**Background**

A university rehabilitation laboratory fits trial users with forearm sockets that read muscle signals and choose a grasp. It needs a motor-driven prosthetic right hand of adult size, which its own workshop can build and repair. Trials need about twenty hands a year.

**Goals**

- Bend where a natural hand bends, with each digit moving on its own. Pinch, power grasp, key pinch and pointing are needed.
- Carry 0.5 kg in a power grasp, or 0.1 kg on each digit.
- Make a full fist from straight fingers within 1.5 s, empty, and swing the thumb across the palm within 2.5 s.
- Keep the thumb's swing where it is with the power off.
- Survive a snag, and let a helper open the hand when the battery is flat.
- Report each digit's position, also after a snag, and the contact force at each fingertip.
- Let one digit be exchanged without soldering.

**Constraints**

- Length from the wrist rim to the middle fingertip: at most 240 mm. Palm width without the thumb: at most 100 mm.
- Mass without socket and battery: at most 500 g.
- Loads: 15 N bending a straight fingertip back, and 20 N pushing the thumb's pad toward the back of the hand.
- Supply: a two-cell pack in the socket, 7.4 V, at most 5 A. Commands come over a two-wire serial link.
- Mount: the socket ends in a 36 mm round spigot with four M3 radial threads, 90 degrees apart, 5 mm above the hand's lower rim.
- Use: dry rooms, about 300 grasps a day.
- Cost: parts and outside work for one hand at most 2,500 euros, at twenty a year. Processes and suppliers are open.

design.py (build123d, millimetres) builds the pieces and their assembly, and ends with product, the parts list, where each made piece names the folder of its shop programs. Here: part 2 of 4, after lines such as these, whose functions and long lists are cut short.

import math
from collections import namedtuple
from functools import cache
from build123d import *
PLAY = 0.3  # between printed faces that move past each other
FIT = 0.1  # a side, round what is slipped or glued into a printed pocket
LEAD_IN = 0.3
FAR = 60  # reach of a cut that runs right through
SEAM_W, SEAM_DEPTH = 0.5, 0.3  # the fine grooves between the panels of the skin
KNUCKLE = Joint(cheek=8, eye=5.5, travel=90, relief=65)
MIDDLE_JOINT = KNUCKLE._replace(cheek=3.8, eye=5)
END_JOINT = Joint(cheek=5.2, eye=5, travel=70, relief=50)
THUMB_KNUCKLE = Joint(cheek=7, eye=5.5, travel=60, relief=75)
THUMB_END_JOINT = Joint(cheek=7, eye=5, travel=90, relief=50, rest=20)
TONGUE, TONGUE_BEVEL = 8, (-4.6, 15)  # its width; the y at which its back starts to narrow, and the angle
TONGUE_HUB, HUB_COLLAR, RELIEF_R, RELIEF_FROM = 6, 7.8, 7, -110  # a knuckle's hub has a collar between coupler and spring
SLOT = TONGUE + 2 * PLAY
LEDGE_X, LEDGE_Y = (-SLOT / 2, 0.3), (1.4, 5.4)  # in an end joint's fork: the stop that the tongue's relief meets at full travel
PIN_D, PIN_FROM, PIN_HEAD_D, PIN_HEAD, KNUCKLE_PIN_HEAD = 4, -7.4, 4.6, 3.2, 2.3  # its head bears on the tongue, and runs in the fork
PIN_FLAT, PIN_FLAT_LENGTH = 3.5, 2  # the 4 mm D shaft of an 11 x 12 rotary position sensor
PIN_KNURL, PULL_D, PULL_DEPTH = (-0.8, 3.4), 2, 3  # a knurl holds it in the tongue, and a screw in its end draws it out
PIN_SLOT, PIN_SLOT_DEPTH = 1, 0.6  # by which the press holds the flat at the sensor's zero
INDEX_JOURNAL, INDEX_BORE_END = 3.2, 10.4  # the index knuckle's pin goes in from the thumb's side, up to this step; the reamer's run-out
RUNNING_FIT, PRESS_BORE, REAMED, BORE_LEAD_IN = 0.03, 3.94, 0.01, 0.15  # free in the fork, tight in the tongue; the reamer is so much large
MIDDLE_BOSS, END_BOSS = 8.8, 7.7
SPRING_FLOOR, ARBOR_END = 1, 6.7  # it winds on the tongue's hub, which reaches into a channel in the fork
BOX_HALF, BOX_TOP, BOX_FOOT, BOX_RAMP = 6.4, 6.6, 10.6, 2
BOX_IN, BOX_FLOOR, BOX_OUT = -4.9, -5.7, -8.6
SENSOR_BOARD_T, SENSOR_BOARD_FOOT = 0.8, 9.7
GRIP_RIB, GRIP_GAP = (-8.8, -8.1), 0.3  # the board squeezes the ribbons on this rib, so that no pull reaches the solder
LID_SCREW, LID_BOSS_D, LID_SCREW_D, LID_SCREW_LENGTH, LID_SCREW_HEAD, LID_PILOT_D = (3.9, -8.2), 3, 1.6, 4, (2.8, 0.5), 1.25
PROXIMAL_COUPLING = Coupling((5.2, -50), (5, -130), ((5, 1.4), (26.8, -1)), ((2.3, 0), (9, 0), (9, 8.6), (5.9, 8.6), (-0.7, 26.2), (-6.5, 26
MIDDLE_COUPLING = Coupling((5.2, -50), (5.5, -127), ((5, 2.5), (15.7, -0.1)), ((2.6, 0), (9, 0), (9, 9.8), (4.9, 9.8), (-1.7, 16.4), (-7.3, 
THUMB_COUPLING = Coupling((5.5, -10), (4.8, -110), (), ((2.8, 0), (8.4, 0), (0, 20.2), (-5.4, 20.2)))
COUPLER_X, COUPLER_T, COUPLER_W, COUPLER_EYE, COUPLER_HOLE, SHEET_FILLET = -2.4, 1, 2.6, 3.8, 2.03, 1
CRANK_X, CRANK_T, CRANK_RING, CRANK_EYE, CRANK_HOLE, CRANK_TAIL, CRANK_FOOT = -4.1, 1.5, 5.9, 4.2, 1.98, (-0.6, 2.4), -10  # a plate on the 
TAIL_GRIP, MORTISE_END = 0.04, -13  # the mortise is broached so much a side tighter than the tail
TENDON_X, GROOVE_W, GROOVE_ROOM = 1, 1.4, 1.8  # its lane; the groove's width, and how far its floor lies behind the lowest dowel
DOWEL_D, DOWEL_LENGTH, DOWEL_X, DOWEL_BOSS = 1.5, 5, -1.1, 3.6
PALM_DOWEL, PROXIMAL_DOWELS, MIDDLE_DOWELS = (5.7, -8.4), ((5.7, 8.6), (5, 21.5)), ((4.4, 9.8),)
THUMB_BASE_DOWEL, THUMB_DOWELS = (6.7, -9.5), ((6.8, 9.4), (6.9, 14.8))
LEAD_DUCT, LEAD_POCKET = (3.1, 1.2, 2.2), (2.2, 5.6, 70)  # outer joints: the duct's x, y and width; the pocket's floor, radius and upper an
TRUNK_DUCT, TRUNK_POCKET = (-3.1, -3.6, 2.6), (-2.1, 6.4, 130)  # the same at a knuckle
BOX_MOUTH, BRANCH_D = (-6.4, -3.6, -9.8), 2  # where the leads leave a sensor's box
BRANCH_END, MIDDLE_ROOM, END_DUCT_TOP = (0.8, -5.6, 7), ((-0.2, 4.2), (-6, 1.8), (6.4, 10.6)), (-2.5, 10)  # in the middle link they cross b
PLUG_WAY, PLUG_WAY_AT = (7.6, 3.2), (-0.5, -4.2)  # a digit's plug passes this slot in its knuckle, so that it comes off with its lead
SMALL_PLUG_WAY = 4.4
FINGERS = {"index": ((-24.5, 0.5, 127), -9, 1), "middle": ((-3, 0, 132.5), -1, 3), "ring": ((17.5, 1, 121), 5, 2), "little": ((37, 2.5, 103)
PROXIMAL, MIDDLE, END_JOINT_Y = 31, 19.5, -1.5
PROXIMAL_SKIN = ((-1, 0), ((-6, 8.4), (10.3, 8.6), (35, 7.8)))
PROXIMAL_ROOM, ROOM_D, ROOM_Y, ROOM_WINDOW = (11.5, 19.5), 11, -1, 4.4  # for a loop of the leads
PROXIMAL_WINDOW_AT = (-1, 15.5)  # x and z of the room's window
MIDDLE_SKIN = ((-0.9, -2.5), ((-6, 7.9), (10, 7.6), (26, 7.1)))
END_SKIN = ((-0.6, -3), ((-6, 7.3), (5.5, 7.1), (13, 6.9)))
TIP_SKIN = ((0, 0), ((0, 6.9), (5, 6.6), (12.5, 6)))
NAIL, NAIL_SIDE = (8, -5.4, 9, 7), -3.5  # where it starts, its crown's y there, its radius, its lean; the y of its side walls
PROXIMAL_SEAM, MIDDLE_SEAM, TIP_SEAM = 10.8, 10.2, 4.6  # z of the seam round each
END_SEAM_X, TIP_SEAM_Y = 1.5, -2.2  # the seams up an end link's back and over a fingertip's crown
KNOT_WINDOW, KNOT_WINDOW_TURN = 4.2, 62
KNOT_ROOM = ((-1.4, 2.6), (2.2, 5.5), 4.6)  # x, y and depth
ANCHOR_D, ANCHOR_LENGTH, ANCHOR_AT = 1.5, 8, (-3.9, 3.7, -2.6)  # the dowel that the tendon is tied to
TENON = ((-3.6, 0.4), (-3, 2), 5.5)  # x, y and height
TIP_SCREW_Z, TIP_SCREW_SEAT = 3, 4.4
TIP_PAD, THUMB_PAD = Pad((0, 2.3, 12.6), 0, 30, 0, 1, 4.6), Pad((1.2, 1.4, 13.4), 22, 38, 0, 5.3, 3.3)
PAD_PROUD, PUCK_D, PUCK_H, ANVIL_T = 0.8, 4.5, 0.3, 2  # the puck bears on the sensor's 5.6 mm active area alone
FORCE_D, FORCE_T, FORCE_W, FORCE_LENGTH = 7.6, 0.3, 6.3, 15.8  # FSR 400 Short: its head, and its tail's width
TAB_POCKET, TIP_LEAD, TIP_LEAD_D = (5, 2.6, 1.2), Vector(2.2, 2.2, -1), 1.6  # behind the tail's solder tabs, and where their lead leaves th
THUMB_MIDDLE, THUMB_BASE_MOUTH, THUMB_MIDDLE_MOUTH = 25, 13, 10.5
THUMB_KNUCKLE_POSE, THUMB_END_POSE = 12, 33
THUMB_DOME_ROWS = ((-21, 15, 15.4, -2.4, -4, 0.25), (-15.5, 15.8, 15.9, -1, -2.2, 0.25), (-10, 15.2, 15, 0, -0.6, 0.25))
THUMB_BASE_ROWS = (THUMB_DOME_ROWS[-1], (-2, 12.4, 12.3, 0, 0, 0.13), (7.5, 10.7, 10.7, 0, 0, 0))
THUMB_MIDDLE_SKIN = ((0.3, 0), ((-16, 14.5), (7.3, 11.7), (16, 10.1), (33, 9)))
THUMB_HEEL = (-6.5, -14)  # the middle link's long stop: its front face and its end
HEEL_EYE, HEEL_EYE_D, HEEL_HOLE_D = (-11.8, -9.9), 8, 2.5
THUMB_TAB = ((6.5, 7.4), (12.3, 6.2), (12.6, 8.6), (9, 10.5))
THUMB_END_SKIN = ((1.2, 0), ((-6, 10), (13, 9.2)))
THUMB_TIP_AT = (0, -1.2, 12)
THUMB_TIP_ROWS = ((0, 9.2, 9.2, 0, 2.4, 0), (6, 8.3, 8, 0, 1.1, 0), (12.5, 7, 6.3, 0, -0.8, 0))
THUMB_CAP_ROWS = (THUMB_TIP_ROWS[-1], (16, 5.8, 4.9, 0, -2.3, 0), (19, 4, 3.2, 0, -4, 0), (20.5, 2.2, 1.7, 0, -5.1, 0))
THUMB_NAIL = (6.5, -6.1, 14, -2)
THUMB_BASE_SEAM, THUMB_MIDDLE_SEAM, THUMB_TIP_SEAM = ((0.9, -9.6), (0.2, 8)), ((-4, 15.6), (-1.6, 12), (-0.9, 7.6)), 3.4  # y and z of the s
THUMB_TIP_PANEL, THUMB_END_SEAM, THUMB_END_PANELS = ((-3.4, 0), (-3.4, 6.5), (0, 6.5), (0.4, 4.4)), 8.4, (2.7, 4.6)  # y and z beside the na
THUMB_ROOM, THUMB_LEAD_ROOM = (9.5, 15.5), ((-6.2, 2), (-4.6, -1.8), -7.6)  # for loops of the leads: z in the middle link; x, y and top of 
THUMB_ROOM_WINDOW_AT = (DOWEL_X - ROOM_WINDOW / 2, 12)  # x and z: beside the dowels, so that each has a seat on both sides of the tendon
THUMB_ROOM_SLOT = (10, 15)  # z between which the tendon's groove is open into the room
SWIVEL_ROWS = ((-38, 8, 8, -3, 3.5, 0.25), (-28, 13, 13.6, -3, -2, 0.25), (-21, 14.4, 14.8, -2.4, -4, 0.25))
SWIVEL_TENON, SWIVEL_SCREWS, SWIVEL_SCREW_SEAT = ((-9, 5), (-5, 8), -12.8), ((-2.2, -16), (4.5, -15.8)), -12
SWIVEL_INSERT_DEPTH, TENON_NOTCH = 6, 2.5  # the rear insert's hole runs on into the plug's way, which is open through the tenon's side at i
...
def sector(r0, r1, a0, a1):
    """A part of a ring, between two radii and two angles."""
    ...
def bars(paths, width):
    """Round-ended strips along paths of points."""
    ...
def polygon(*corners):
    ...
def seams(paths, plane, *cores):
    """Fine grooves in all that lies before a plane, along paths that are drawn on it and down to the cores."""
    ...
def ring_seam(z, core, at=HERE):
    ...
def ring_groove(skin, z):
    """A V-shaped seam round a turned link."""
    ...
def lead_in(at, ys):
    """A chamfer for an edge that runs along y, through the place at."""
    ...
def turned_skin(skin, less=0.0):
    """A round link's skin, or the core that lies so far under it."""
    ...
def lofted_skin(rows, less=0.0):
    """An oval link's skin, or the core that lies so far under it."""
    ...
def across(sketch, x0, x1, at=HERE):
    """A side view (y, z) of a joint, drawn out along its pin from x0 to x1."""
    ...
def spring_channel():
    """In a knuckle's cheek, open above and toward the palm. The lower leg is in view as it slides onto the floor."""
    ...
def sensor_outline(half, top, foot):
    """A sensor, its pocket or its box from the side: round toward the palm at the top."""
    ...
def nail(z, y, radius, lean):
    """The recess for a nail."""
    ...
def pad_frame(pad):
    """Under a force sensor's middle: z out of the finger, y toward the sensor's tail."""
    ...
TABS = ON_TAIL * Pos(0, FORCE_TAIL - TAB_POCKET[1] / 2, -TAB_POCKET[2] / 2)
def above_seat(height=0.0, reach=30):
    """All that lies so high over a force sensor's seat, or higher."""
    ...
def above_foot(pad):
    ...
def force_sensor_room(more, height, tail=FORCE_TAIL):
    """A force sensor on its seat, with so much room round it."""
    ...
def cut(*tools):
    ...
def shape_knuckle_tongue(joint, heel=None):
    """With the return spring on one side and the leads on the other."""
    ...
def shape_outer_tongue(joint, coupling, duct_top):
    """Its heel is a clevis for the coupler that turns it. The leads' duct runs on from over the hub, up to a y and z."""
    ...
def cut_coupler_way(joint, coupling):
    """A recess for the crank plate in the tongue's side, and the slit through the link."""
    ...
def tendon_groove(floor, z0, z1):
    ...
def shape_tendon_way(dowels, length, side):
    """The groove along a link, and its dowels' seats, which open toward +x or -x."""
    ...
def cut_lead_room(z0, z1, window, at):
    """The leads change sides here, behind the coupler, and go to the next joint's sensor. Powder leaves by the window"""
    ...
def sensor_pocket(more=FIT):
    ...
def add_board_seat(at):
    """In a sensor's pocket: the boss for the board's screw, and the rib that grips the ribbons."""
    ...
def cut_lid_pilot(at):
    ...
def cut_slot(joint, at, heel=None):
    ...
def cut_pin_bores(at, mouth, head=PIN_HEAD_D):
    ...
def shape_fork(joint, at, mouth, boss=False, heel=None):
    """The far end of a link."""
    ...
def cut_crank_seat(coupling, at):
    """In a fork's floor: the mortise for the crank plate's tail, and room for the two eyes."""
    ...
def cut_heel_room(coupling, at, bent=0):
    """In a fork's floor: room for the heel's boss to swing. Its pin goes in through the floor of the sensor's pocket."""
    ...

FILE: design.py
def shape_knuckle_seat(coupling, dowel, at):
    """What a knuckle's fork holds: spring, crank plate, and the tendon's first dowel, which the pull draws to the bottom of its slanted slot."""
    y, z = dowel
    cut(across(spring_channel(), SLOT / 2, ARBOR_END + PLAY, at))
    cut_crank_seat(coupling, at)
    cut(across(bars([(dowel, (y - 4, z + 4))], DOWEL_D + 2 * FIT), DOWEL_X - FIT, DOWEL_X + DOWEL_LENGTH + FIT, at))
    cut(at * tendon_groove(y - GROOVE_ROOM - PLAY, z - DOWEL_D / 2 - PLAY, 0))


def shape_tendon_end(tip):
    """An end link's top: the tendon's knot behind its round window, and the tenon for the tip."""
    (xs, ys, depth), r = KNOT_ROOM, KNOT_WINDOW / 2
    cut(tip * block((-20, 20), (-20, 20), (0, 20)))
    tenon = block(TENON[0], TENON[1], (0, TENON[2]))
    add(tip * tenon.chamfer(LEAD_IN, None, tenon.edges().group_by(Axis.Z)[-1]))
    y = sum(TENON[1]) / 2
    cut(tip * rod(INSERT_HOLE[1.6], (TENON[0][1], y, TIP_SCREW_Z), (TENON[0][0], y, TIP_SCREW_Z)))
    cut(tendon_groove(tip.position.Y + ANCHOR_AT[1] - PLAY, TONGUE_HUB / 2, tip.position.Z - depth + 1))
    cut(tip * block(xs, ys, (-depth, 0)))
    window = tip * Rot(0, 0, KNOT_WINDOW_TURN)
    cut(window * rod(KNOT_WINDOW, (0, -2.4, 0.4 - r), (0, -12, 0.4 - r)))
    cut(tip * block((TENON[0][1] + 0.4, 3.6), (-1.5, ys[0] + 1), (-2.3, 0)))
    cut(tip * rod(ANCHOR_D + 2 * FIT, (ANCHOR_AT[0] + ANCHOR_LENGTH, *ANCHOR_AT[1:]), (-14, *ANCHOR_AT[1:])))


def shape_tip(pad):
    """A tip's inside: mortise and side screw; the force sensor's seat, whose round anvil also locates the cap; the way for its tail and lead."""
    (x0, x1), (y0, y1), height = TENON
    frame, y, (width, length, depth) = pad_frame(pad), (y0 + y1) / 2, TAB_POCKET
    cut(block((x0 - FIT, x1), (y0 - FIT, y1 + FIT), (0, height + 0.3)))
    cut(rod(1.8, (0, y, TIP_SCREW_Z), (14, y, TIP_SCREW_Z)), rod(3.3, (TIP_SCREW_SEAT, y, TIP_SCREW_Z), (14, y, TIP_SCREW_Z)))
    add(frame * rod(FORCE_D, (0, 0, 0), (0, 0, -ANVIL_T)))
    cut(frame * above_seat() & above_foot(pad))
    cut(frame * force_sensor_room(FIT, FORCE_T + PLAY))
    cut(frame * TABS * Solid.make_box(width, length, depth, Plane((-width / 2, -length / 2, -depth / 2))))
    cut(rod(TIP_LEAD_D, TIP_LEAD, (frame * TABS).position))


def shape_cap(pad):
    """A cap is the nail's side of the crown; it slides onto the anvil."""
    frame = pad_frame(pad)
    cut(frame * above_seat())
    cut(frame * Solid.extrude(bars([((0, 0), (0, 6))], FORCE_D + 2 * FIT).face(), (0, 0, -ANVIL_T - FIT)))


def grip_pad(skin, pad):
    """In the force sensor's frame. Only its rim is glued to the tip."""
    frame = pad_frame(pad).inverse()
    with BuildPart() as pulp:
        add(Pos(0, 0, PAD_PROUD) * frame * skin)
        add(above_seat(), mode=Mode.INTERSECT)
        add(frame * above_foot(pad), mode=Mode.INTERSECT)
        cut(force_sensor_room(FIT, FORCE_T + PUCK_H, 20))
        add(rod(PUCK_D, (0, 0, FORCE_T), (0, 0, FORCE_T + PUCK_H)))
    return pulp.part


# ---------------------------------------------------------------- fingers

def add_link_skin(skin, ring=None, x=0):
    """With the seam up its back, and one round it."""
    add(turned_skin(skin))
    cut(seams([((x, -8), (x, 40))], Plane.XZ.offset(3), turned_skin(skin, SEAM_DEPTH)))
    if ring:
        cut(ring_groove(skin, ring))


def make_proximal_link():
    with BuildPart() as link:
        add_link_skin(PROXIMAL_SKIN, PROXIMAL_SEAM)
        shape_fork(MIDDLE_JOINT, PROXIMAL_END, MIDDLE_BOSS, boss=True)
        shape_knuckle_tongue(KNUCKLE)
        shape_tendon_way(PROXIMAL_DOWELS, PROXIMAL, 1)
        cut_coupler_way(KNUCKLE, PROXIMAL_COUPLING)
        cut_heel_room(PROXIMAL_COUPLING, PROXIMAL_END)
        cut_crank_seat(MIDDLE_COUPLING, PROXIMAL_END)
        cut_lead_room(*PROXIMAL_ROOM, PROXIMAL_WINDOW_AT, PROXIMAL_END)
        add_board_seat(PROXIMAL_END)
    return link.part


def end_stop():
    """The ledge's top lies where the end link's relief arrives at full travel."""
    (y0, y1), foot = LEDGE_Y, -END_JOINT.eye - 1.2
    with BuildSketch() as side:
        Polygon((0, 0), (y0, foot), (y1, foot), (y1, y1 * math.tan(math.radians(END_JOINT.relief - END_JOINT.travel))), align=None)
        Circle(TONGUE_HUB / 2 + PLAY, mode=Mode.SUBTRACT)
    return across(side.sketch, *LEDGE_X, MIDDLE_END)


def make_middle_link():
    with BuildPart() as link:
        add_link_skin(MIDDLE_SKIN, MIDDLE_SEAM)
        shape_fork(END_JOINT, MIDDLE_END, END_BOSS, boss=True)
        add(end_stop())
        shape_outer_tongue(MIDDLE_JOINT, PROXIMAL_COUPLING, (LEAD_DUCT[1], MIDDLE))
        shape_tendon_way(MIDDLE_DOWELS, MIDDLE, 1)
        cut_coupler_way(MIDDLE_JOINT, MIDDLE_COUPLING)
        cut_heel_room(MIDDLE_COUPLING, MIDDLE_END)
        room = block(*MIDDLE_ROOM)
        cut(room.fillet(1.2, room.edges().filter_by(Axis.Z)), rod(BRANCH_D, (MIDDLE_END * Pos(BOX_MOUTH)).position, BRANCH_END))
        add_board_seat(MIDDLE_END)
    return link.part


def make_end_link():
    with BuildPart() as link:
        add_link_skin(END_SKIN, x=END_SEAM_X)
        shape_outer_tongue(END_JOINT, MIDDLE_COUPLING, END_DUCT_TOP)
        shape_tendon_end(TIP_FRAME)
    return link.part


def make_fingertip():
    core = turned_skin(TIP_SKIN, SEAM_DEPTH)
    with BuildPart() as tip:
        add(turned_skin(TIP_SKIN))
        cut(block((-10, 10), (TIP_SEAM_Y - SEAM_W / 2, TIP_SEAM_Y + SEAM_W / 2), (0, CAP_AT[2])).cut(core))
        cut(ring_groove(TIP_SKIN, TIP_SEAM))
        cut(nail(*NAIL), block((-10, 10), (-10, NAIL_SIDE), (NAIL[0], CAP_AT[2])).cut(core))
        shape_tip(TIP_PAD)
    return tip.part


def make_tip_cap():
    radius = TIP_SKIN[1][-1][1]
    with BuildPart() as cap:
        with BuildSketch(Plane.XY.offset(CAP_AT[2])):
            Circle(radius)
            split(bisect_by=Plane.YZ, keep=Keep.BOTTOM)
            with Locations((-math.sqrt(radius ** 2 - TIP_SEAM_Y ** 2), TIP_SEAM_Y)):
                Rectangle(2 * SEAM_DEPTH, SEAM_W, mode=Mode.SUBTRACT)
        revolve(axis=Axis(CAP_AT, (0, 1, 0)), revolution_arc=180)
        cut(nail(*NAIL))
        shape_cap(TIP_PAD)
    return cap.part


def make_grip_pad():
    rows = TIP_SKIN[1]
    top, radius = rows[-1]
    with BuildPart() as skin:
        with BuildSketch(Plane.YZ):
            with BuildLine():
                Polyline((0, top + radius), (0, 0), *((-r, z) for z, r in rows))
                RadiusArc((-radius, top), (0, top + radius), radius)
            make_face()
        revolve(axis=Axis.Z)
    return grip_pad(skin.part, TIP_PAD)


def make_sensor_board():
    """x and y are its joint's y and z; z = 0 is its blank outer face."""
    with BuildPart() as board:
        extrude(sensor_pocket(0), SENSOR_BOARD_T, dir=(0, 0, 1))
        with Locations(LID_SCREW):
            Hole(LID_SCREW_D / 2 + FIT / 2)
    return board.part


def make_knuckle_sensor_cover():
    """The index knuckle's sensor lies outside the lug, in a frame of its own, which its board closes."""
    with BuildPart() as frame:
        add(across(sensor_outline(BOX_HALF, BOX_TOP, BOX_FOOT), BOX_OUT, BOX_FLOOR))
        cut(across(sensor_pocket(), BOX_OUT, BOX_FLOOR))
        add_board_seat(HERE)
        cut(block((BOX_OUT + SENSOR_BOARD_T, BOX_FLOOR), (BOX_MOUTH[1] - PLUG_WAY[1] / 2, BOX_MOUTH[1] + PLUG_WAY[1] / 2), (-BOX_FOOT, GRIP_RIB[0])))
    return frame.part


# ---------------------------------------------------------------- couplers and crank plates

def coupler_ends(coupling):
    """Its two pins, in the frame of its crank."""
    return Vector(0, *polar(*coupling.crank)), (SPANS[coupling] * Pos(0, *polar(*coupling.heel))).position


def coupler_length(coupling):
    crank, heel = coupler_ends(coupling)
    return round((heel - crank).length, 2)


def round_inside_corners(sketch):
    return offset(offset(sketch, SHEET_FILLET, mode=Mode.PRIVATE), -SHEET_FILLET, mode=Mode.PRIVATE)


def coupler_outline(coupling):
    """x runs from the crank's pin to the heel's. The knees keep it off the joints' pins."""
    ends = (0, 0), (coupler_length(coupling), 0)
    with BuildSketch() as outline:
        add(bars([(ends[0], *coupling.knees, ends[1])], COUPLER_W))
        with Locations(*ends):
            Circle(COUPLER_EYE / 2)
    return round_inside_corners(outline.sketch)


def coupler(coupling):
    with BuildPart() as link:
        extrude(coupler_outline(coupling), COUPLER_T, dir=(0, 0, 1))
        with Locations((0, 0), (coupler_length(coupling), 0)):
            Hole(COUPLER_HOLE / 2)
    return link.part


def make_proximal_coupler():
    return coupler(PROXIMAL_COUPLING)


def make_middle_coupler():
    return coupler(MIDDLE_COUPLING)


def make_thumb_coupler():
    return coupler(THUMB_COUPLING)


def crank_outline(coupling):
    """As seen from the side of its joint. The tail's tip is rounded, to find its mortise."""
    y0, y1 = CRANK_TAIL
    with BuildSketch() as outline:
        Polygon((y0, 0), (y0, CRANK_FOOT), (y1, CRANK_FOOT), (y1, 0), align=None)
        fillet(outline.vertices().group_by(Axis.Y)[0], SHEET_FILLET)
        Circle(CRANK_RING / 2)
        add(bars([((0, 0), polar(*coupling.crank))], CRANK_EYE))
    return round_inside_corners(outline.sketch)


def crank_plate(coupling):
    with BuildPart() as plate:
        extrude(crank_outline(coupling), CRANK_T, dir=(0, 0, 1))
        Hole((PIN_D + RUNNING_FIT) / 2)
        with Locations(polar(*coupling.crank)):
            Hole(CRANK_HOLE / 2)
    return plate.part


def make_crank_plate():
    return crank_plate(PROXIMAL_COUPLING)


def make_thumb_crank_plate():
    return crank_plate(THUMB_COUPLING)


# ---------------------------------------------------------------- thumb

def swivel_tenon(more=0.0):
    (x0, x1), (y0, y1), top = SWIVEL_TENON
    tenon = block((x0, x1 + 2 * more), (y0 - more, y1 + more), (THUMB_DOME_ROWS[0][0] - 3, top + 3 * more))
    return tenon.chamfer(0.6, None, tenon.edges().group_by(Axis.Z)[-1])


def make_thumb_swivel():
    """The hub on the opposition shaft, with the neck and stub that carry the thumb's base."""
    (z0, z1), (first, last), (face_z, _, _, _, face_y, slope) = HUB_Z, OPPOSITION_STOPS, SWIVEL_ROWS[-1]
    (tenon_x, _), (tenon_y, _), top = SWIVEL_TENON
    with BuildPart() as swivel:
        add(taper(*(d + 2 * TENDON_WALL for d in TENDON_WAY), THUMB_TENDON_EXIT, TENDON_MOUTH))
        cut(ON_SWIVEL * Pos(0, face_y, face_z) * Rot(math.degrees(math.atan(slope)), 0, 0) * block((-FAR, FAR), (-FAR, FAR), (-PLAY, FAR)))
        add(ON_SWIVEL * lofted_skin(SWIVEL_ROWS))
        add(block((-FAR, POCKET_LIP - 0.5), (-FAR, FAR), (z0, FAR)), mode=Mode.INTERSECT)
        for hub in (along_z(2 * HUB_FOOT_R, z0, HUB_GAP[0]), along_z(2 * HUB_R, HUB_GAP[1], z1)):
            add(hub.chamfer(0.5, None, hub.edges().filter_by(GeomType.CIRCLE)))
        neck = block(*NECK)
        add(neck.fillet(1.5, neck.edges().filter_by(Axis.Z)))
        add(ON_SWIVEL * swivel_tenon())
        cut(*(ON_SWIVEL * along_x(INSERT_HOLE[2], at, tenon_x, tenon_x + SWIVEL_INSERT_DEPTH) for at in SWIVEL_SCREWS))
        cut(taper(*TENDON_WAY, THUMB_TENDON_EXIT, TENDON_MOUTH))
        out = (Vector(LEAD_MOUTH) - THUMB_LEAD_EXIT).normalized()
        cut(plug_way(THUMB_LEAD_EXIT - out * 3, Vector(LEAD_MOUTH) + out * 1.5, Plane(ON_SWIVEL).x_dir))
        cut(ON_SWIVEL * block((THUMB_LEAD_X - PLUG_WAY[0] / 2, THUMB_LEAD_X + PLUG_WAY[0] / 2), (tenon_y - 1, TRUNK_DUCT[1]), (top - TENON_NOTCH, top)))
        cut(Pos(0, 0, STOP_Z - PLAY) * Solid.extrude(sector(STOP_R, HUB_R + 1, STOP_BLOCK[0] + first, STOP_BLOCK[1] + last).face(), (0, 0, FAR)))
        cut(bore(THUMB_SHAFT_D, (0, 0, z0), (0, 0, z1)))
        cut(rod(CROSS_PIN_D, (0, -HUB_R - 1, SWIVEL_PIN_Z), (0, HUB_R + 1, SWIVEL_PIN_Z)))
    return swivel.part


def make_thumb_base():
    (z, _, _, _, y, slope), (lead_x, lead_y, width) = THUMB_BASE_ROWS[0], TRUNK_DUCT
    core = lofted_skin(THUMB_DOME_ROWS, SEAM_DEPTH).fuse(lofted_skin(THUMB_BASE_ROWS, SEAM_DEPTH))
    with BuildPart() as base:
        add(lofted_skin(THUMB_DOME_ROWS))
        add(lofted_skin(THUMB_BASE_ROWS))
        cut(ring_seam(0, core, Pos(0, y, z) * Rot(math.degrees(math.atan(slope)), 0, 0)))
        cut(seams([THUMB_BASE_SEAM], Plane.YZ, core))
        shape_fork(THUMB_KNUCKLE, HERE, THUMB_BASE_MOUTH, heel=THUMB_HEEL)
        cut(swivel_tenon(FIT))
        shape_knuckle_seat(THUMB_COUPLING, THUMB_BASE_DOWEL, HERE)
        cut(taper(GROOVE_W, 3, THUMB_TENDON_EXIT, THUMB_TENDON_EXIT + (TENDON_MOUTH - THUMB_TENDON_EXIT).normalized() * 5).moved(ON_SWIVEL.inverse()))
        cut(rod(width, (lead_x, lead_y, 0), (lead_x, lead_y, SWIVEL_TENON[2])))
        cut(block(*THUMB_LEAD_ROOM[:2], (SWIVEL_TENON[2], THUMB_LEAD_ROOM[2])))
        add_board_seat(HERE)
        for y, z in SWIVEL_SCREWS:
            cut(rod(SCREW_HOLE, (0, y, z), (-20, y, z)), rod(SCREW_SINK, (SWIVEL_SCREW_SEAT, y, z), (-20, y, z)))
    return base.part


def make_thumb_middle_link():
    core = turned_skin(THUMB_MIDDLE_SKIN, SEAM_DEPTH)
    with BuildPart() as link:
        add(turned_skin(THUMB_MIDDLE_SKIN))
        cut(ring_seam(THUMB_MIDDLE_SEAM[0][1], core))
        cut(seams([THUMB_MIDDLE_SEAM], Plane.YZ, core))
        shape_fork(THUMB_END_JOINT, THUMB_MIDDLE_END, THUMB_MIDDLE_MOUTH)
        shape_knuckle_tongue(THUMB_KNUCKLE, THUMB_HEEL)
        add(rod(HEEL_EYE_D, (-TONGUE / 2, *HEEL_EYE), (TONGUE / 2, *HEEL_EYE)))
        cut(rod(HEEL_HOLE_D, (-TONGUE, *HEEL_EYE), (TONGUE, *HEEL_EYE)))
        add(across(polygon(*THUMB_TAB), TENDON_X + GROOVE_W / 2, TONGUE / 2))
        shape_tendon_way(THUMB_DOWELS, THUMB_MIDDLE, -1)
        cut_coupler_way(THUMB_KNUCKLE, THUMB_COUPLING)
        cut_heel_room(THUMB_COUPLING, THUMB_MIDDLE_END, THUMB_END_POSE)
        cut_lead_room(*THUMB_ROOM, THUMB_ROOM_WINDOW_AT, THUMB_MIDDLE_END)
        cut(tendon_groove(ROOM_Y, *THUMB_ROOM_SLOT))
        add_board_seat(THUMB_MIDDLE_END)
    return link.part


def make_thumb_end_link():
    with BuildPart() as link:
        add(turned_skin(THUMB_END_SKIN))
        cut(ring_groove(THUMB_END_SKIN, THUMB_END_SEAM))
        cut(seams([((y, THUMB_END_SEAM), (y, THUMB_TIP_AT[2])) for y in THUMB_END_PANELS], Plane.YZ, turned_skin(THUMB_END_SKIN, SEAM_DEPTH)))
        shape_outer_tongue(THUMB_END_JOINT, THUMB_COUPLING, END_DUCT_TOP)
        shape_tendon_end(THUMB_TIP_FRAME)
    return link.part

def make_thumb_tip():
    core = lofted_skin(THUMB_TIP_ROWS, SEAM_DEPTH)
    with BuildPart() as tip:
        add(lofted_skin(THUMB_TIP_ROWS))
        cut(ring_seam(THUMB_TIP_SEAM, core))
        cut(seams([THUMB_TIP_PANEL], Plane.YZ, core))
        cut(nail(*THUMB_NAIL))
        shape_tip(THUMB_PAD)
    return tip.part


def make_thumb_cap():
    with BuildPart() as cap:
        add(lofted_skin(THUMB_CAP_ROWS))
        cut(nail(*THUMB_NAIL))
        shape_cap(THUMB_PAD)
    return cap.part


def make_thumb_pad():
    """It faces the way that the opposed thumb meets the index pad."""
    return grip_pad(lofted_skin((*THUMB_TIP_ROWS, *THUMB_CAP_ROWS[1:])), THUMB_PAD)


# ---------------------------------------------------------------- the palm's and the cover's skins

def evenly(rows, count):
    """Rows at even steps of their first value, on curves through the given ones that never overshoot."""
    rates = [[(v - u) / (b[0] - a[0]) for u, v in zip(a, b)] for a, b in zip(rows, rows[1:])]
    slopes = [rates[0], *([2 * p * q / (p + q) if p * q > 0 else 0 for p, q in zip(a, b)] for a, b in zip(rates, rates[1:])), rates[-1]]
    for i in range(count):
        z = rows[0][0] + (rows[-1][0] - rows[0][0]) * i / (count - 1)
        k = max(k for k in range(len(rows) - 1) if rows[k][0] <= z)
        h = rows[k + 1][0] - rows[k][0]
        t = (z - rows[k][0]) / h
        yield [(1 + 2 * t) * (1 - t) ** 2 * a + t * (1 - t) ** 2 * h * p + t * t * (3 - 2 * t) * b + t * t * (t - 1) * h * q
               for a, b, p, q in zip(rows[k], rows[k + 1], slopes[k], slopes[k + 1])]


@cache
def palm_skin(wall=0.0):
    """The palm's outside, or the surface that lies a wall's thickness inside it."""
    rows, sections, count = list(evenly(PALM_ROWS, 22)), [], 24
    for k, (z, x0, x1, y0, y1, mid, back, front, slope) in enumerate(rows):
        below, above = rows[max(k - 1, 0)], rows[min(k + 1, len(rows) - 1)]
        inset = [wall * math.hypot(1, (above[i] - below[i]) / (above[0] - below[0])) for i in range(1, 5)]
        x0, x1, y0, y1, points = x0 + inset[0], x1 - inset[1], y0 + inset[2], y1 - inset[3], []
        for i in range(count):
            c, s = math.sin(math.tau * i / count), -math.cos(math.tau * i / count)
            fullness, depth = (back, mid - y0) if s < 0 else (front, y1 - mid)
            reach = (abs(c) ** fullness + abs(s) ** fullness) ** (-1 / fullness)
            x = (x0 + x1) / 2 + (x1 - x0) / 2 * c * reach
            points.append(Vector(x, mid + depth * s * reach, z - slope * x))
        sections.append(Wire([Edge.make_spline(points, periodic=True, parameters=list(range(count + 1)))]))
    return Solid.make_loft(sections)


def cover_section(v, top, fall, left_knee, left_foot, right_knee, right_foot, flatness, narrow):
    """A flat, a shoulder on each side of it, and a flank that runs down into the palm."""
    edges, ends = [], []
    for flat, knee, foot, k in ((COVER_FLAT[0], left_knee, left_foot, 0), (COVER_FLAT[1], right_knee, right_foot, flatness)):
        flat, knee, foot = flat * narrow, knee * narrow, foot * narrow
        run, room = foot - knee, COVER_WAIST - top - fall
        lean = min(1.2 * fall * run / (knee - flat), room / 2)
        drop = min(3 * abs(run), room - lean)
        a, b, c, d = Vector(flat, top, v), Vector(knee, top + fall, v), Vector(foot, top + fall + lean + drop, v), Vector(foot, -3, v)
        first, second = b + Vector(0.6 * run, lean, 0) * (1 - k / 2), c - Vector(0.5 * k * run, 0.6 * drop, 0)
        edges += [Edge.make_bezier(a, ((flat + knee) / 2, top, v), b), Edge.make_bezier(b, first, second, c), Edge.make_line(c, d)]
        ends.append((a, d))
    return Wire([*edges, *(Edge.make_line(p, q) for p, q in zip(*ends))])


@cache
def cover_skin(wall=0.0):
    """The raised cover as a solid, facet by facet; with a wall, the room inside it."""
    narrow, short = 1 - wall / COVER_ROWS[3][6], 1 - wall / COVER_ROWS[0][0]
    sections = [cover_section(v * short, top + wall, *rest, narrow) for v, top, *rest in COVER_ROWS]
    marks = (0, *COVER_CREASES, len(sections) - 1)
    first, *rest = (Solid.make_loft(sections[a:b + 1], ruled=b == a + 1) for a, b in zip(marks, marks[1:]))
    return COVER_FRAME * first.fuse(*rest, glue=True)


def thumb_pocket(wall=0.0):
    """Where the thumb's swivel turns; with a wall, the block that is left round it."""
    r = HUB_R + 0.5 + wall
    with BuildPart() as pocket:
        with BuildSketch(Plane.XY.offset(POCKET_Z[0] - wall)):
            Polygon((-FAR, -FAR), (POCKET_LIP + wall, -FAR), (POCKET_LIP + wall, -r), (0, -r), (r, 0), (r + FAR * math.tan(math.radians(POCKET_FLARE)), FAR), (-FAR, FAR), align=None)
        extrude(amount=POCKET_Z[1] - POCKET_Z[0] + 2 * wall)
    return SWIVEL_FRAME * pocket.part


def above_step(back):
    """A finger's step in the palm's top: the slot's floor, and a round heel toward the palm's front."""
    floor, h = -KNUCKLE.eye - PLAY, KNUCKLE.cheek + PLAY
    with BuildSketch() as side:
        with BuildLine():
            Polyline((24, -22), (24, FAR), (back, FAR), (back, floor), (KNUCKLE.eye, floor), (h, -h - PLAY))
            TangentArc((h, -h - PLAY), (24, -22), tangent=(1, -0.3))
        make_face()
    return side.sketch


def lug_side(foot):
    """A knuckle's lugs from the side."""
    h, back = KNUCKLE.cheek, LUG_BACK
    with BuildSketch() as side:
        with BuildLine():
            Polyline((h, 0), (h, -h - 1), (h - 3, foot - 2), (back + 4, foot - 2), (back, foot), (back, -2), (back + 1.2, h - LUG_BEVEL), (back + 1.2 + LUG_BEVEL, h), (0, h))
            RadiusArc((0, h), (h, 0), h)
        make_face()
    return side.sketch


def along_y(d, at, y0, y1):
    """A post or a hole through the palm's thickness, at x and z."""
    return rod(d, (at[0], y0, at[1]), (at[0], y1, at[1]))


def at_ear(d, y0, y1):
    return EAR * along_y(d, (0, 0), y0, y1)


def pilot_recess(pilot, depth):
    """Round or slotted, with a lead-in; z runs inward from its mouth."""
    width = pilot.d + 2 * pilot.play
    if not pilot.slide:
        return bore(width, (0, 0, 0), (0, 0, depth))
    with BuildPart() as slot:
        for more, amount, slope in ((0, depth, 0), (2 * LEAD_IN, LEAD_IN, 45)):
            with BuildSketch():
                SlotCenterToCenter(pilot.slide, width + more)
            extrude(amount=amount, taper=slope)
    return slot.part


def cut_insert_seat(at, y, way, depth=PILOT_H, pilot=CLOSE_PILOT):
    """In a face at y, going the way of +y or -y: a recess for the mating piece's pilot, then the insert's hole."""
    if depth:
        cut(Plane((at[0], y, at[1]), x_dir=(1, 0, 0), z_dir=(0, way, 0)) * pilot_recess(pilot, depth))
    cut(along_y(INSERT_HOLE[2], at, y, y + way * (depth + INSERT_LENGTH + 1.2)))


def carrier_brackets(more=0.0):
    """The four seats of the motor carrier: two hang from the knuckles' wall, one stands on the back and one on the bulkhead."""
    half, back = BRACKET[0] / 2 + more, CARRIER_FOOT - BRACKET[1] - 10 * more
    for (x, z), reach in zip(CARRIER_SCREWS, BRACKET_REACH):
        post = along_y(CARRIER_POST_D + 2 * more, (x, z), back if reach else -FAR, CARRIER_FOOT)
        yield post.fuse(block((x - half, x + half), (back, CARRIER_FOOT), (z, z + reach))) if reach else post


def ridge(less=0.0):
    """The roll behind the knuckles, or the core that lies so far under it."""
    return Solid.make_loft([Wire.make_ellipse(*(half - less for half in RIDGE_SECTION), Plane((x, y, RIDGE_AT - RIDGE_SLOPE * x), x_dir=(0, 1, 0), z_dir=(1, 0, -RIDGE_SLOPE))) for x, y in RIDGE])


@cache
def palm_outside():
    """The whole palm as one solid: skin, steps, lugs, ridge, thumb pocket and collar."""
    index, middle, _, little = KNUCKLES.values()
    with BuildPart() as palm:
        add(palm_skin())
        cut(Pos(0, 0, RIDGE_AT) * Rot(0, math.degrees(math.atan(RIDGE_SLOPE)), 0) * block((-FAR, FAR), (-FAR, -4), (0, FAR)))
        for name, at in KNUCKLES.items():
            cut(across(above_step(-8), *STEPS[name][:2], at))
        cut(across(above_step(-20), -SLOT / 2, FAR, little))
        for name, at in KNUCKLES.items():
            add(across(lug_side(STEPS[name][2]), -SLOT / 2 if name == "index" else -LUG_OUT, LUG_OUT, at))
        add(middle * block((STEPS["middle"][0], -LUG_OUT), (LUG_BACK, 0), (STEPS["middle"][2], -3)))  # web to the index finger's lug
        add(across(sensor_outline(BOX_HALF, BOX_TOP, -STEPS["index"][2]), BOX_FLOOR, -SLOT / 2, index))
        add(ridge())
        cut(thumb_pocket())
        with BuildSketch(Plane.XZ) as collar:
            Polygon((0, 0), (COLLAR_D / 2, 0), (COLLAR_D / 2, COLLAR_H), (BEAD_D / 2, COLLAR_H), (BEAD_D / 2, COLLAR_H + BEAD_H), (0, COLLAR_H + BEAD_H), align=None)
            chamfer(collar.vertices().group_by(Axis.X)[-1], 0.3)
            with Locations((BEAD_D / 2, COLLAR_H + BEAD_H / 2)):
                Rectangle(SEAM_DEPTH, SEAM_DEPTH, rotation=45, mode=Mode.SUBTRACT)
        revolve(axis=Axis.Z)
    return palm.part


@cache
def palm_room():
    """The hollow for the drives, less the posts and blocks that stand in it."""
    with BuildPart() as room:
        add(palm_skin(PALM_WALL))
        cut(block((-FAR, FAR), (-FAR, FAR), (0, BULKHEAD[1])))
        cut(*(block((x - RIB_T / 2, x + RIB_T / 2), (GRIP_RIBS, FAR), (0, RIB_ZS[-1])) for x in RIB_XS))
        cut(*(block((-FAR, FAR), (GRIP_RIBS, FAR), (z - RIB_T / 2, z + RIB_T / 2)) for z in RIB_ZS))
        for name, at in KNUCKLES.items():
            cut(across(above_step(-FAR), STEPS[name][0] - 2.4, STEPS[name][1] + 2.4, at * Pos(0, -1, -KNUCKLE_WALL)))
        cut(KNUCKLES["middle"] * block((-FAR, FAR), (-FAR, LUG_BACK + PALM_WALL), (STEPS["middle"][2] + 1, FAR)))
        cut(KNUCKLES["middle"] * block((LUG_OUT - PALM_WALL / 2, LUG_OUT + 1), (-FAR, -2), (STEPS["middle"][2] + 1, 0)))  # beside the cleft toward the ring finger
        cut(KNUCKLES["index"] * block((-FAR, -SLOT / 2), (-FAR, FAR), (-BOX_FOOT - PALM_WALL, 0)))  # under its sensor
        cut(thumb_pocket(POCKET_WALL))
        cut(*(along_y(POST_D, at, -FAR, FAR) for at in SHELL_SCREWS))
        cut(along_y(CARRIER_POST_D, CARRIER_SCREWS[0], -FAR, CARRIER_FOOT), *carrier_brackets())
    return room.part


@cache
def palm_whole():
    """Both shells before they are parted."""
    with BuildPart() as palm:
        add(palm_outside())
        cut(palm_room())
        cut(SWIVEL_FRAME * along_z(2 * (ARM_R + PLAY), FRAME_Z[0] - 2, ARMS[0]))
    return palm.part


def front_zone(gap=0.0):
    """All that lies in front of the parting, which stops at the collar and steps round the knuckles' lugs."""
    with BuildPart() as zone:
        add(block((-FAR, FAR), (SPLIT, FAR), (BULKHEAD[1] + gap, 160)))
        for name, (at, fan, _) in FINGERS.items():
            left = PARTING_JOINED if name == "middle" else -PARTING_HALF
            cut(Pos(at) * Rot(0, fan, 0) * block((left - gap, PARTING_HALF + gap), (-20, PARTING_FRONT + gap), (PARTING_FOOT - gap, 20)))
    return zone.part


def make_palm_back():
    """The hand's frame: the back with its lugs, and the collar as a closed ring."""
    half, low, high = BOARD_WINDOW
    with BuildPart() as back:
        add(palm_whole())
        cut(front_zone())
        cut(seams(PALM_SEAMS, Plane.XZ.offset(-LUG_BACK), palm_skin(SEAM_DEPTH), ridge(SEAM_DEPTH)))
        middle, lugs = KNUCKLES["middle"], across(lug_side(STEPS["middle"][2]), -FAR, FAR, Pos(0, SEAM_DEPTH, 0))
        cut(middle * seams(LUG_SEAMS, Plane.XZ.offset(KNUCKLE.cheek), lugs))
        cut(bore(COLLAR_BORE, (0, 0, 0), (0, 0, BULKHEAD[0])))
        for at in COLLAR_HOLES:
            cut(at * along_z(COLLAR_SINK_D, -2 * COLLAR_SINK, SLEEVE_HEAD[1]), at * bore(SLEEVE_D - SLEEVE_GRIP, (0, 0, SLEEVE_HEAD[1]), (0, 0, 2 * SLEEVE_LENGTH), BORE_LEAD_IN))
        cut(block((-FAR, FAR), (SPLIT - SEAM_W / 2, SPLIT + SEAM_W / 2), (0, COLLAR_H)).cut(along_z(COLLAR_D - 2 * SEAM_DEPTH, 0, COLLAR_H)))  # the shells' seam runs on down the collar
        y, z = PALM_DOWEL
        for name, at in KNUCKLES.items():
            cut_slot(KNUCKLE, at)
            cut_pin_bores(at, *((INDEX_BORE_END, INDEX_JOURNAL) if name == "index" else (LUG_OUT, PIN_HEAD_D)))
            shape_knuckle_seat(PROXIMAL_COUPLING, PALM_DOWEL, at)
            cut(at * taper(GROOVE_W, 4.4, (TENDON_X, y - ON_DOWEL, z), (TENDON_X, y - ON_DOWEL, z - 4)))  # flared where the tendon leaves
            cut(at * plug_way((*PLUG_WAY_AT, 0), (*PLUG_WAY_AT, MORTISE_END), (1, 0, 0)))
        index = KNUCKLES["index"]
        cut(index * block((-20, BOX_FLOOR), (-12, 12), (-BOX_FOOT - FIT, 10)))
        rib = block((BOX_OUT, -SLOT / 2), INDEX_RIB, INDEX_RIB_Z)
        add(index * rib.chamfer(0.7, None, rib.edges().group_by(Axis.Z)[-1].sort_by(Axis.Y)[-1:]))
        add(index * block((BOX_FLOOR, -SLOT / 2), (BOX_HALF - 1, INDEX_RIB[0]), INDEX_RIB_Z))
        cut_lid_pilot(index)
        cut(KNUCKLES["little"] * block((-LUG_OUT - PALM_WALL, DOWEL_X - 2), (0, FAR), (-20, -KNUCKLE.eye - KNUCKLE_WALL - PLAY)))  # the carrier's way in
        cut(index * plug_way(Vector(BOX_MOUTH) + (-1, 0, 0.5), Vector(BOX_MOUTH) + (4, 0, -2), (0, 0, 1), (SMALL_PLUG_WAY, PLUG_WAY[1])))
        cut(index * block((BOX_FLOOR, 0), (BOX_MOUTH[1] - PLUG_WAY[1] / 2, BOX_MOUTH[1] + PLUG_WAY[1] / 2), (-BOX_FOOT - PALM_WALL - 1, -BOX_FOOT)))  # that way's floor ends bluntly
        cut(SWIVEL_FRAME * block((SPINE[0][0] - PLAY, FAR / 4), (-HUB_R - POCKET_WALL - 1, 0), (POCKET_Z[0] - POCKET_WALL - 1, POCKET_Z[1] + POCKET_WALL + 1)))  # the carrier closes the thumb's pocket
        with BuildSketch(Plane(BOARD_FRAME).offset(-4)) as window:
            Polygon((-half, low), (half, low), (half, high), (-half, high), align=None)
            fillet(window.vertices().group_by(Axis.Y)[0], 13)
            fillet(window.vertices().group_by(Axis.Y)[-1], 5)
        extrude(amount=20, mode=Mode.SUBTRACT)
        cut(block(*WINDOW_LAND))
        for at in COVER_SCREWS:
            add(along_y(POST_D, at, COVER_PAD, COVER_PAD + 6))
            cut_insert_seat(at, COVER_PAD, 1)
        add(at_ear(POST_D - 0.6, 0, INSERT_LENGTH + 0.6))
        cut(at_ear(POST_D - 0.6, -10, 0), at_ear(INSERT_HOLE[2], 0, INSERT_LENGTH + 1))
        for at, pilot in zip(SHELL_SCREWS, SHELL_PILOTS):
            cut_insert_seat(at, SPLIT, -1, PILOT_H, pilot)
        for at, pilot in zip(CARRIER_SCREWS, CARRIER_PILOTS):
            cut_insert_seat(at, CARRIER_FOOT, -1, CARRIER_PILOT, pilot)
        cut(bore(CONNECTOR_D + 2 * FIT, (*CONNECTOR_AT, BULKHEAD[0]), (*CONNECTOR_AT, BULKHEAD[1] + 1)))
    return back.part


def make_palm_front():
    with BuildPart() as front:
        add(palm_whole())
        add(front_zone(FIT), mode=Mode.INTERSECT)
        cut(SWIVEL_FRAME * along_z(WHEEL_D + 1, SHAFT_FROM - 0.5, POCKET_Z[0] - POCKET_WALL - 1))  # right through the rib beside the wheel
        depth, half, end = (-MOTOR_H, MOTOR_H / 2 + MOTOR_FLOAT + STRAP_T + PLAY), STRAP_HALF + PLAY, SPOOL_END + 2 * CRADLE_WALL
        cut(SEAT_FRAMES["middle"] * block(depth, (-half, half), (0, end)), SEAT_FRAMES["middle"] * block(depth, (POCKET_WALL_END, half), (end, end + POCKET_WALL)))
        extrude(Plane.XZ * clamp_outline(PLAY), CLAMP_Y + CLAMP_T + PLAY, dir=(0, 1, 0), mode=Mode.SUBTRACT)
        cut(*(along_y(SCREW_SINK, at, 0, CLAMP_Y + CLAMP_T + 2 + PLAY) for at in CARRIER_SCREWS[:-1]))
        for at, pilot in zip(SHELL_SCREWS, SHELL_PILOTS):
            add(along_y(pilot.d, at, SPLIT - PILOT_H, SPLIT))
            cut(along_y(SCREW_HOLE, at, 0, FAR), along_y(SCREW_SINK, at, SHELL_SCREW_SEAT, FAR))
        (x, z), ((_, y, _), fan, _) = SHELL_SCREWS[1], FINGERS["little"]
        cut(Pos(x, 0, z) * Rot(0, fan, 0) * block((0, POST_D / 2), (SHELL_SCREW_SEAT, y + PARTING_FRONT + FIT), (-SINK_WINDOW / 2, SINK_WINDOW / 2)))
    return front.part


def make_raised_cover():
    with BuildPart() as room:
        add(cover_skin(COVER_WALL))
        cut(*(along_y(POST_D, at, -FAR, COVER_PAD) for at in COVER_SCREWS), at_ear(POST_D + 0.6, -10, 2))
    with BuildPart() as cover:
        add(cover_skin())
        cut(seams(COVER_SEAMS, Plane(COVER_FRAME * Rot(90, 0, 0)), cover_skin(SEAM_DEPTH)))
        cut(room.part)
        cut(palm_skin(-COVER_GAP))
        cut(block(*COVER_LAND))
        for at in COVER_SCREWS:
            cut(along_y(POST_D + 2 * PLAY, at, COVER_PAD, 0))
            add(along_y(PILOT_D, at, COVER_PAD - 1, COVER_PAD + PILOT_H))
            cut(along_y(SCREW_HOLE, at, -FAR, 0), along_y(SCREW_SINK, at, -FAR, COVER_PAD + PILOT_H - COVER_LUG))
        add(at_ear(POST_D - 1.4, -COVER_LUG, 0))
        cut(at_ear(POST_D - 0.2, 0, 5))
        cut(at_ear(SCREW_HOLE, -10, 1), at_ear(SCREW_SINK, -10, -COVER_LUG))
    return cover.part


# ---------------------------------------------------------------- what holds the drives

def open_seat(d, z0, z1):
    """A round seat along a motor's axis, open toward the palm's front."""
    return rod(d, (0, 0, z0), (0, 0, z1)).fuse(block((0, 20), (-d / 2, d / 2), (z0, z1)))


def seat_halves(name):
    """Half the depth and half the width of a gearbox's pocket."""
    return [size / 2 + MOTOR_FLOAT for size in ((MOTOR_H, MOTOR_W) if SEATS[name].flat else (MOTOR_W, MOTOR_H))]


def over(frame, z):
    """The x and z of a place on a drive's axis."""
    at = (frame * Pos(0, 0, z)).position
    return at.X, at.Z


def board_post_at(spot):
    at = (BOARD_FRAME * Pos(*spot)).position
    return at.X, at.Z


def add_thumb_frame():
    """Two arms on a spine carry the thumb's shaft. Under the lower one, a closed frame takes the worm's thrust and holds its motor."""
    (xs, ys), (box_x, half) = SPINE, WORM_BOX
    w, h = MOTOR_W / 2 + CRADLE_WALL, MOTOR_H / 2 + CRADLE_WALL
    add(SWIVEL_FRAME * block(xs, ys, FRAME_Z))
    for zs in zip(FRAME_Z, ARMS):
        add([SWIVEL_FRAME * along_z(2 * ARM_R, *zs), SWIVEL_FRAME * block((-ARM_R, ARM_R), (ys[0], 0), zs)])
    add(WORM_FRAME * block(box_x, (WORM_Z - ARMS[0] + POCKET_WALL + 1, half), (0, CHEEKS[1] + FAR_CHEEK)))
    add(WORM_FRAME * block((-w, w), (-h, h), (-WORM_TUNNEL, CHEEKS[0])))


def cut_thumb_frame():
    w, h, r = MOTOR_W / 2 + MOTOR_FLOAT, MOTOR_H / 2 + MOTOR_FLOAT, WORM_D / 2 + 0.5
    cut(SWIVEL_FRAME * open_seat(2 * HUB_R + 1, *ARMS).rotate(Axis.Z, 90))
    add(SWIVEL_FRAME * Pos(0, 0, STOP_Z) * Solid.extrude(sector(STOP_R + PLAY, HUB_R + 1.5, *STOP_BLOCK).face(), (0, 0, ARMS[1] - STOP_Z)))
    add(SWIVEL_FRAME * block((-THUMB_SHAFT_D / 2, HUB_R), (-HUB_R - 1, -HUB_FOOT_R - 0.5), (ARMS[0], TENDON_SLOT[1])))  # the thumb's keeper bears on this
    cut(SWIVEL_FRAME * block((-FAR, LEAD_NOTCH[0]), (-FAR, 0), (LEAD_NOTCH[1], STOP_Z - PLAY)), SWIVEL_FRAME * block((ON_SHAFT - 1.5, ON_SHAFT + 1.5), (-HUB_R - 3, 0), TENDON_SLOT))
    cut(SWIVEL_FRAME * along_z(WHEEL_WASHER[0] + 1, -FAR, FRAME_Z[0]), SWIVEL_FRAME * along_z(WHEEL_D + 0.8, -FAR, WHEEL_Z + WHEEL_FACE + 0.6))
    cut(WORM_FRAME * block((-FAR, WORM_BOX[0][1]), (-r, r), CHEEKS), WORM_FRAME * block((-w, w), (-h, h), (-FAR, 0)))
    for bush, places in ((THUMB_BUSH, THUMB_BUSHES), (WORM_BUSH, WORM_BUSHES)):
        cut(*(at * bore(bush.d - BUSH_GRIP, (0, 0, 0), (0, 0, bush.length + 2)) for at in places))


def cut_drive_seat(name):
    """Pockets for a motor, its clutch and its keeper, and the ways of its lead and its tendon."""
    at, (deep, wide), keeper = SEAT_FRAMES[name], seat_halves(name), KEEPER_W / 2 + FIT
    cut(at * block((-deep, 20), (-wide, wide), (-GEARBOX - PLAY, 0)))
    cut(at * (open_seat(MOTOR_W + 4 * MOTOR_FLOAT, MOTOR_END - ENCODER - 2 * PLAY, -GEARBOX) & block((-deep, 20), (-wide, wide), (-FAR, 0))))
    encoder = (MOTOR_END - 2, MOTOR_END + 0.5)
    lead_way = ((wide - MOTOR_PLUG_WAY[0], wide), (encoder[1] - MOTOR_PLUG_WAY[1], encoder[1])) if name == "little" else ((-ENCODER_LEAD / 2, ENCODER_LEAD / 2), encoder)
    cut(at * block((-deep, 20), (-wide, wide), encoder), at * block((-12, 0), *lead_way))
    cut(*(lead_in(at * Pos(deep if name in STRAPS else CRADLE_RIM, way * wide, 0) * Rot(90, 0, 0), (-GEARBOX - CRADLE, 0)) for way in (-1, 1)))
    cut(at * open_seat(CLUTCH_D + 2 * PLAY, 0, GEARBOX_WALL), at * open_seat(SPOOL_D + 2 * PLAY, GEARBOX_WALL, CUP_END + PLAY))
    cut(at * block((-keeper, 20), (-keeper, keeper), (CUP_END, SPOOL_END + FIT)), at * open_seat(JOURNAL_D + 2 * PLAY, SPOOL_END, SPOOL_END + 0.6))
    if name in FINGERS:
        cut(KEEPERS[name] * block((0, 12), (KEEPER_WINDOW_AT - KEEPER_WINDOW / 2, 20), (-KEEPER_WINDOW / 2 - FIT, KEEPER_WINDOW / 2 + FIT)))

def make_motor_carrier():
    """One block with a pocket for each tendon's drive, and with both axes of the worm stage, so that one jig sets their distance."""
    with BuildPart() as carrier:
        with BuildSketch(Plane.XZ.offset(-CARRIER_BACK)):
            Polygon(*CARRIER_OUTLINE, align=None)
        extrude(amount=CARRIER_BACK - CARRIER_TOP)
        for name, at in SEAT_FRAMES.items():
            (deep, wide), strapped = seat_halves(name), name in STRAPS
            add(at * block((-deep - CRADLE_WALL, deep if strapped else CRADLE_RIM), (-STRAP_HALF, STRAP_HALF), (-GEARBOX - CRADLE, SPOOL_END + CRADLE_WALL)))
        add([at * along_x(POST_D, STRAP_SCREW, -MOTOR_H / 2, STRAP_SEAT - COVER_LUG) for at in STRAPS.values()])
        add_thumb_frame()
        add(palm_skin(PALM_WALL + PLAY), mode=Mode.INTERSECT)
        cut(*carrier_brackets(PLAY), *(block(*notch) for notch in CARRIER_NOTCHES))
        cut(*(along_y(POST_D + 2 * PLAY, at, -FAR, FAR) for at in SHELL_SCREWS))
        cut(KNUCKLES["little"] * block((-LUG_OUT - PALM_WALL - PLAY, FAR), (-FAR, FAR), (-KNUCKLE.eye - KNUCKLE_WALL - 4 * PLAY, FAR)))
        cut(SWIVEL_FRAME * block((-FAR, SPINE[0][0]), (-FAR, FAR), (POCKET_Z[0] - POCKET_WALL - PLAY, POCKET_Z[1] + POCKET_WALL + PLAY)))
        add([along_y(CLAMP_BAR, at, CARRIER_TOP, CLAMP_Y if at != CARRIER_SCREWS[-1] else CARRIER_TOP + 1) for at in CARRIER_SCREWS])
        add([along_y(pilot.d, at, CARRIER_FOOT - CARRIER_PILOT, CARRIER_FOOT) for at, pilot in zip(CARRIER_SCREWS, CARRIER_PILOTS)])
        add([along_y(POST_D - 1, board_post_at(spot), BOARD_AT[1], CARRIER_BACK) for spot in BOARD_SCREWS])
        cut_thumb_frame()
        for name in SEATS:
            cut_drive_seat(name)
        for at in STRAPS.values():
            cut(at * along_x(POST_D + 2 * FIT, STRAP_SCREW, STRAP_SEAT - COVER_LUG, 20), at * along_x(INSERT_HOLE[2], STRAP_SCREW, STRAP_SEAT - COVER_LUG - INSERT_LENGTH - 1.2, 20))
            cut(at * block((STRAP_SEAT - COVER_LUG, 20), (0, STRAP_SCREW[0]), (STRAP_SCREW[1] - POST_D / 3, STRAP_SCREW[1] + POST_D / 3)))
        cut(*(along_y(SCREW_HOLE, at, -FAR, FAR) for at in CARRIER_SCREWS))
        for spot in BOARD_SCREWS:
            cut_insert_seat(board_post_at(spot), BOARD_AT[1], 1, depth=0)
    return carrier.part


def clamp_outline(more=0.0):
    top, right, left, _ = CARRIER_SCREWS
    index, ring, little = (over(at, -GEARBOX / 2) for at in CLAMPED)
    index_drum, ring_drum, little_drum = (over(at, DRUM_MIDDLE) for at in CLAMPED)
    return bars(((top, index, ring, little, right), (index, index_drum, left), (ring, ring_drum, right, little_drum)), CLAMP_BAR + 2 * more)


def make_motor_clamp():
    """A spider that keeps the three upper gearboxes and their keepers in their pockets."""
    with BuildPart() as clamp:
        extrude(Plane.XZ.offset(-CLAMP_Y) * clamp_outline(), CLAMP_T, dir=(0, 1, 0))
        add([along_y(CLAMP_PEG, over(at, z), 0, CLAMP_Y) for at in CLAMPED for z in (-CLAMP_PEG / 2, DRUM_MIDDLE)])
        for at in CLAMPED:
            cut(at * block((-20, MOTOR_W / 2 + MOTOR_FLOAT), (-8, 8), (-GEARBOX - 2, 2)), at * block((-20, KEEPER_W / 2 + FIT), (-8, 8), (2, SPOOL_END + 2)))
            cut(at * along_z(SPOOL_D + 2 * PLAY, 0, CUP_END + PLAY))
        cut(*(along_y(SCREW_HOLE, at, 0, FAR) for at in CARRIER_SCREWS[:-1]))
    return clamp.part


def make_motor_strap():
    """It does the same for a drive that lies flat; the peg on the keeper clocks it. Origin: the gearbox's face."""
    under = MOTOR_H / 2 + MOTOR_FLOAT
    with BuildPart() as strap:
        with BuildSketch(Plane.YZ.offset(under)):
            with Locations((0, (SPOOL_END - GEARBOX) / 2)):
                RectangleRounded(2 * STRAP_HALF, SPOOL_END + GEARBOX, 2)
        extrude(amount=STRAP_T)
        add(along_x(POST_D, STRAP_SCREW, STRAP_SEAT - COVER_LUG, under + STRAP_T))
        add(block((KEEPER_W / 2 + FIT, under), (FIT - KEEPER_W / 2, KEEPER_W / 2 - FIT), (DRUM[0], SPOOL_END)))
        cut(block((0, 20), (-KEEPER_W / 2 - 0.2, KEEPER_W / 2 + 0.2), (0, CUP_END + PLAY)))
        cut(along_x(SCREW_HOLE, STRAP_SCREW, 0, 20), along_x(SCREW_SINK, STRAP_SCREW, STRAP_SEAT, 20))
    return strap.part


def board_outline():
    x, y, corner = BOARD_SIZE[0] / 2, BOARD_SIZE[1] / 2, BOARD_CORNER
    return [(corner - x, -y), (x - corner, -y), (x, corner - y), (x, y - 1), (x - 1, y), (1 - x, y), (-x, y - 1), (-x, corner - y)]


def make_controller_board():
    with BuildPart() as board:
        with BuildSketch():
            Polygon(*board_outline(), align=None)
            with Locations(*BOARD_SCREWS):
                Circle(1.1, mode=Mode.SUBTRACT)
        extrude(amount=BOARD_T)
    return board.part


# ---------------------------------------------------------------- turned and coiled pieces

def turned(*profile):
    """Half a section in (radius, z), for a revolve about z."""
    with BuildSketch(Plane.XZ) as section:
        Polygon(*profile, align=None)
    return section.sketch


def pull_thread(z, way):
    """The tapped hole in a pin's end at z, from its mouth to the axis."""
    r, core, floor = PULL_D / 2, 0.4 * PULL_D, z + way * PULL_DEPTH
    return [(r, z), (r, floor), (core, floor), (core, floor + way), (0, floor + 1.3 * way)]


def cut_sensor_flat():
    cut(block((PIN_FLAT - PIN_D / 2, PIN_D), (-PIN_D, PIN_D), (0, PIN_FLAT_LENGTH)))


def headed_pin(shoulder, head):
    """z runs from the end with the sensor's flat."""
    r, head_r, shank, c = PIN_D / 2, PIN_HEAD_D / 2, shoulder - PIN_FROM, LEAD_IN
    with BuildPart() as pin:
        revolve(turned((0, 0), (r - c, 0), (r, c), (r, shank), (head_r, shank), (head_r, shank + head - BORE_LEAD_IN), (head_r - BORE_LEAD_IN, shank + head), *pull_thread(shank + head, -1)), Axis.Z)
        cut_sensor_flat()
        cut(block((-PIN_SLOT / 2, PIN_SLOT / 2), (-PIN_D, PIN_D), (shank + head - PIN_SLOT_DEPTH, shank + head)))
    return pin.part


def make_joint_pin():
    return headed_pin(TONGUE / 2, PIN_HEAD)


def make_knuckle_pin():
    return headed_pin(ARBOR_END, KNUCKLE_PIN_HEAD)


def make_index_pin():
    """The middle finger's lug stands before its far end, so it is pressed in, clocked and drawn out by the end with the flat."""
    r, journal, shank, c = PIN_D / 2, INDEX_JOURNAL / 2, ARBOR_END - PIN_FROM, BORE_LEAD_IN
    with BuildPart() as pin:
        revolve(turned(*pull_thread(0, 1)[::-1], (r - LEAD_IN, 0), (r, LEAD_IN), (r, shank - c), (r - c, shank), (journal, shank),
                       (journal, shank + KNUCKLE_PIN_HEAD - LEAD_IN), (journal - LEAD_IN, shank + KNUCKLE_PIN_HEAD), (0, shank + KNUCKLE_PIN_HEAD)), Axis.Z)
        cut_sensor_flat()
    return pin.part


def cut_set_screw_hole(z, d=SET_SCREW_D):
    cut(rod(d, (0, 0, z), (SPOOL_D, 0, z)))


def make_clutch_hub():
    """On the motor's shaft. Its nut presses a disc spring on the plate with 190 N: two faces slip at 0.22 N m, under the gearbox's 0.25."""
    r, stem, bore_r, (z0, z1), c = CLUTCH_D / 2, CLUTCH_NUT[0] / 2, MOTOR_SHAFT_D / 2, CLUTCH_HUB, LEAD_IN
    with BuildPart() as hub:
        revolve(turned((bore_r, z0 + c), (bore_r + c, z0), (r, z0), (r, z1), (stem, z1), (stem, STEM_END - c), (stem - c, STEM_END), (bore_r, STEM_END)), Axis.Z)
        cut(block((STEM_FLAT, r), (-r, r), (DOG_END - PLAY, STEM_END)))
        cut_set_screw_hole(CLUTCH_SCREW_Z)
    return hub.part


def clutch_plate_outline():
    with BuildSketch() as outline:
        Circle(CLUTCH_D / 2)
        Rectangle(DOG_W - DOG_PLAY, SPOOL_D - 2 * DOG_PLAY)
    return outline.sketch


def make_clutch_plate():
    """Its two dogs turn the spool, and leave the tendon's pull to the keeper."""
    with BuildPart() as plate:
        extrude(clutch_plate_outline(), CLUTCH_PLATE_T)
        Hole(CLUTCH_NUT[0] / 2 + END_PLAY / 2)
    return plate.part


def keyed_hole(d, flat):
    with BuildSketch() as hole:
        Circle(d / 2 + FIT)
        split(bisect_by=Plane.YZ.offset(flat + FIT), keep=Keep.BOTTOM)
    return hole.sketch


def keyed_washer(outside, thickness, d, flat):
    """A clutch's pressure plate. Its flat keeps the slip away from the spring and the nut."""
    with BuildPart() as washer:
        with BuildSketch():
            Circle(outside / 2)
            add(keyed_hole(d, flat), mode=Mode.SUBTRACT)
        extrude(amount=thickness)
    return washer.part
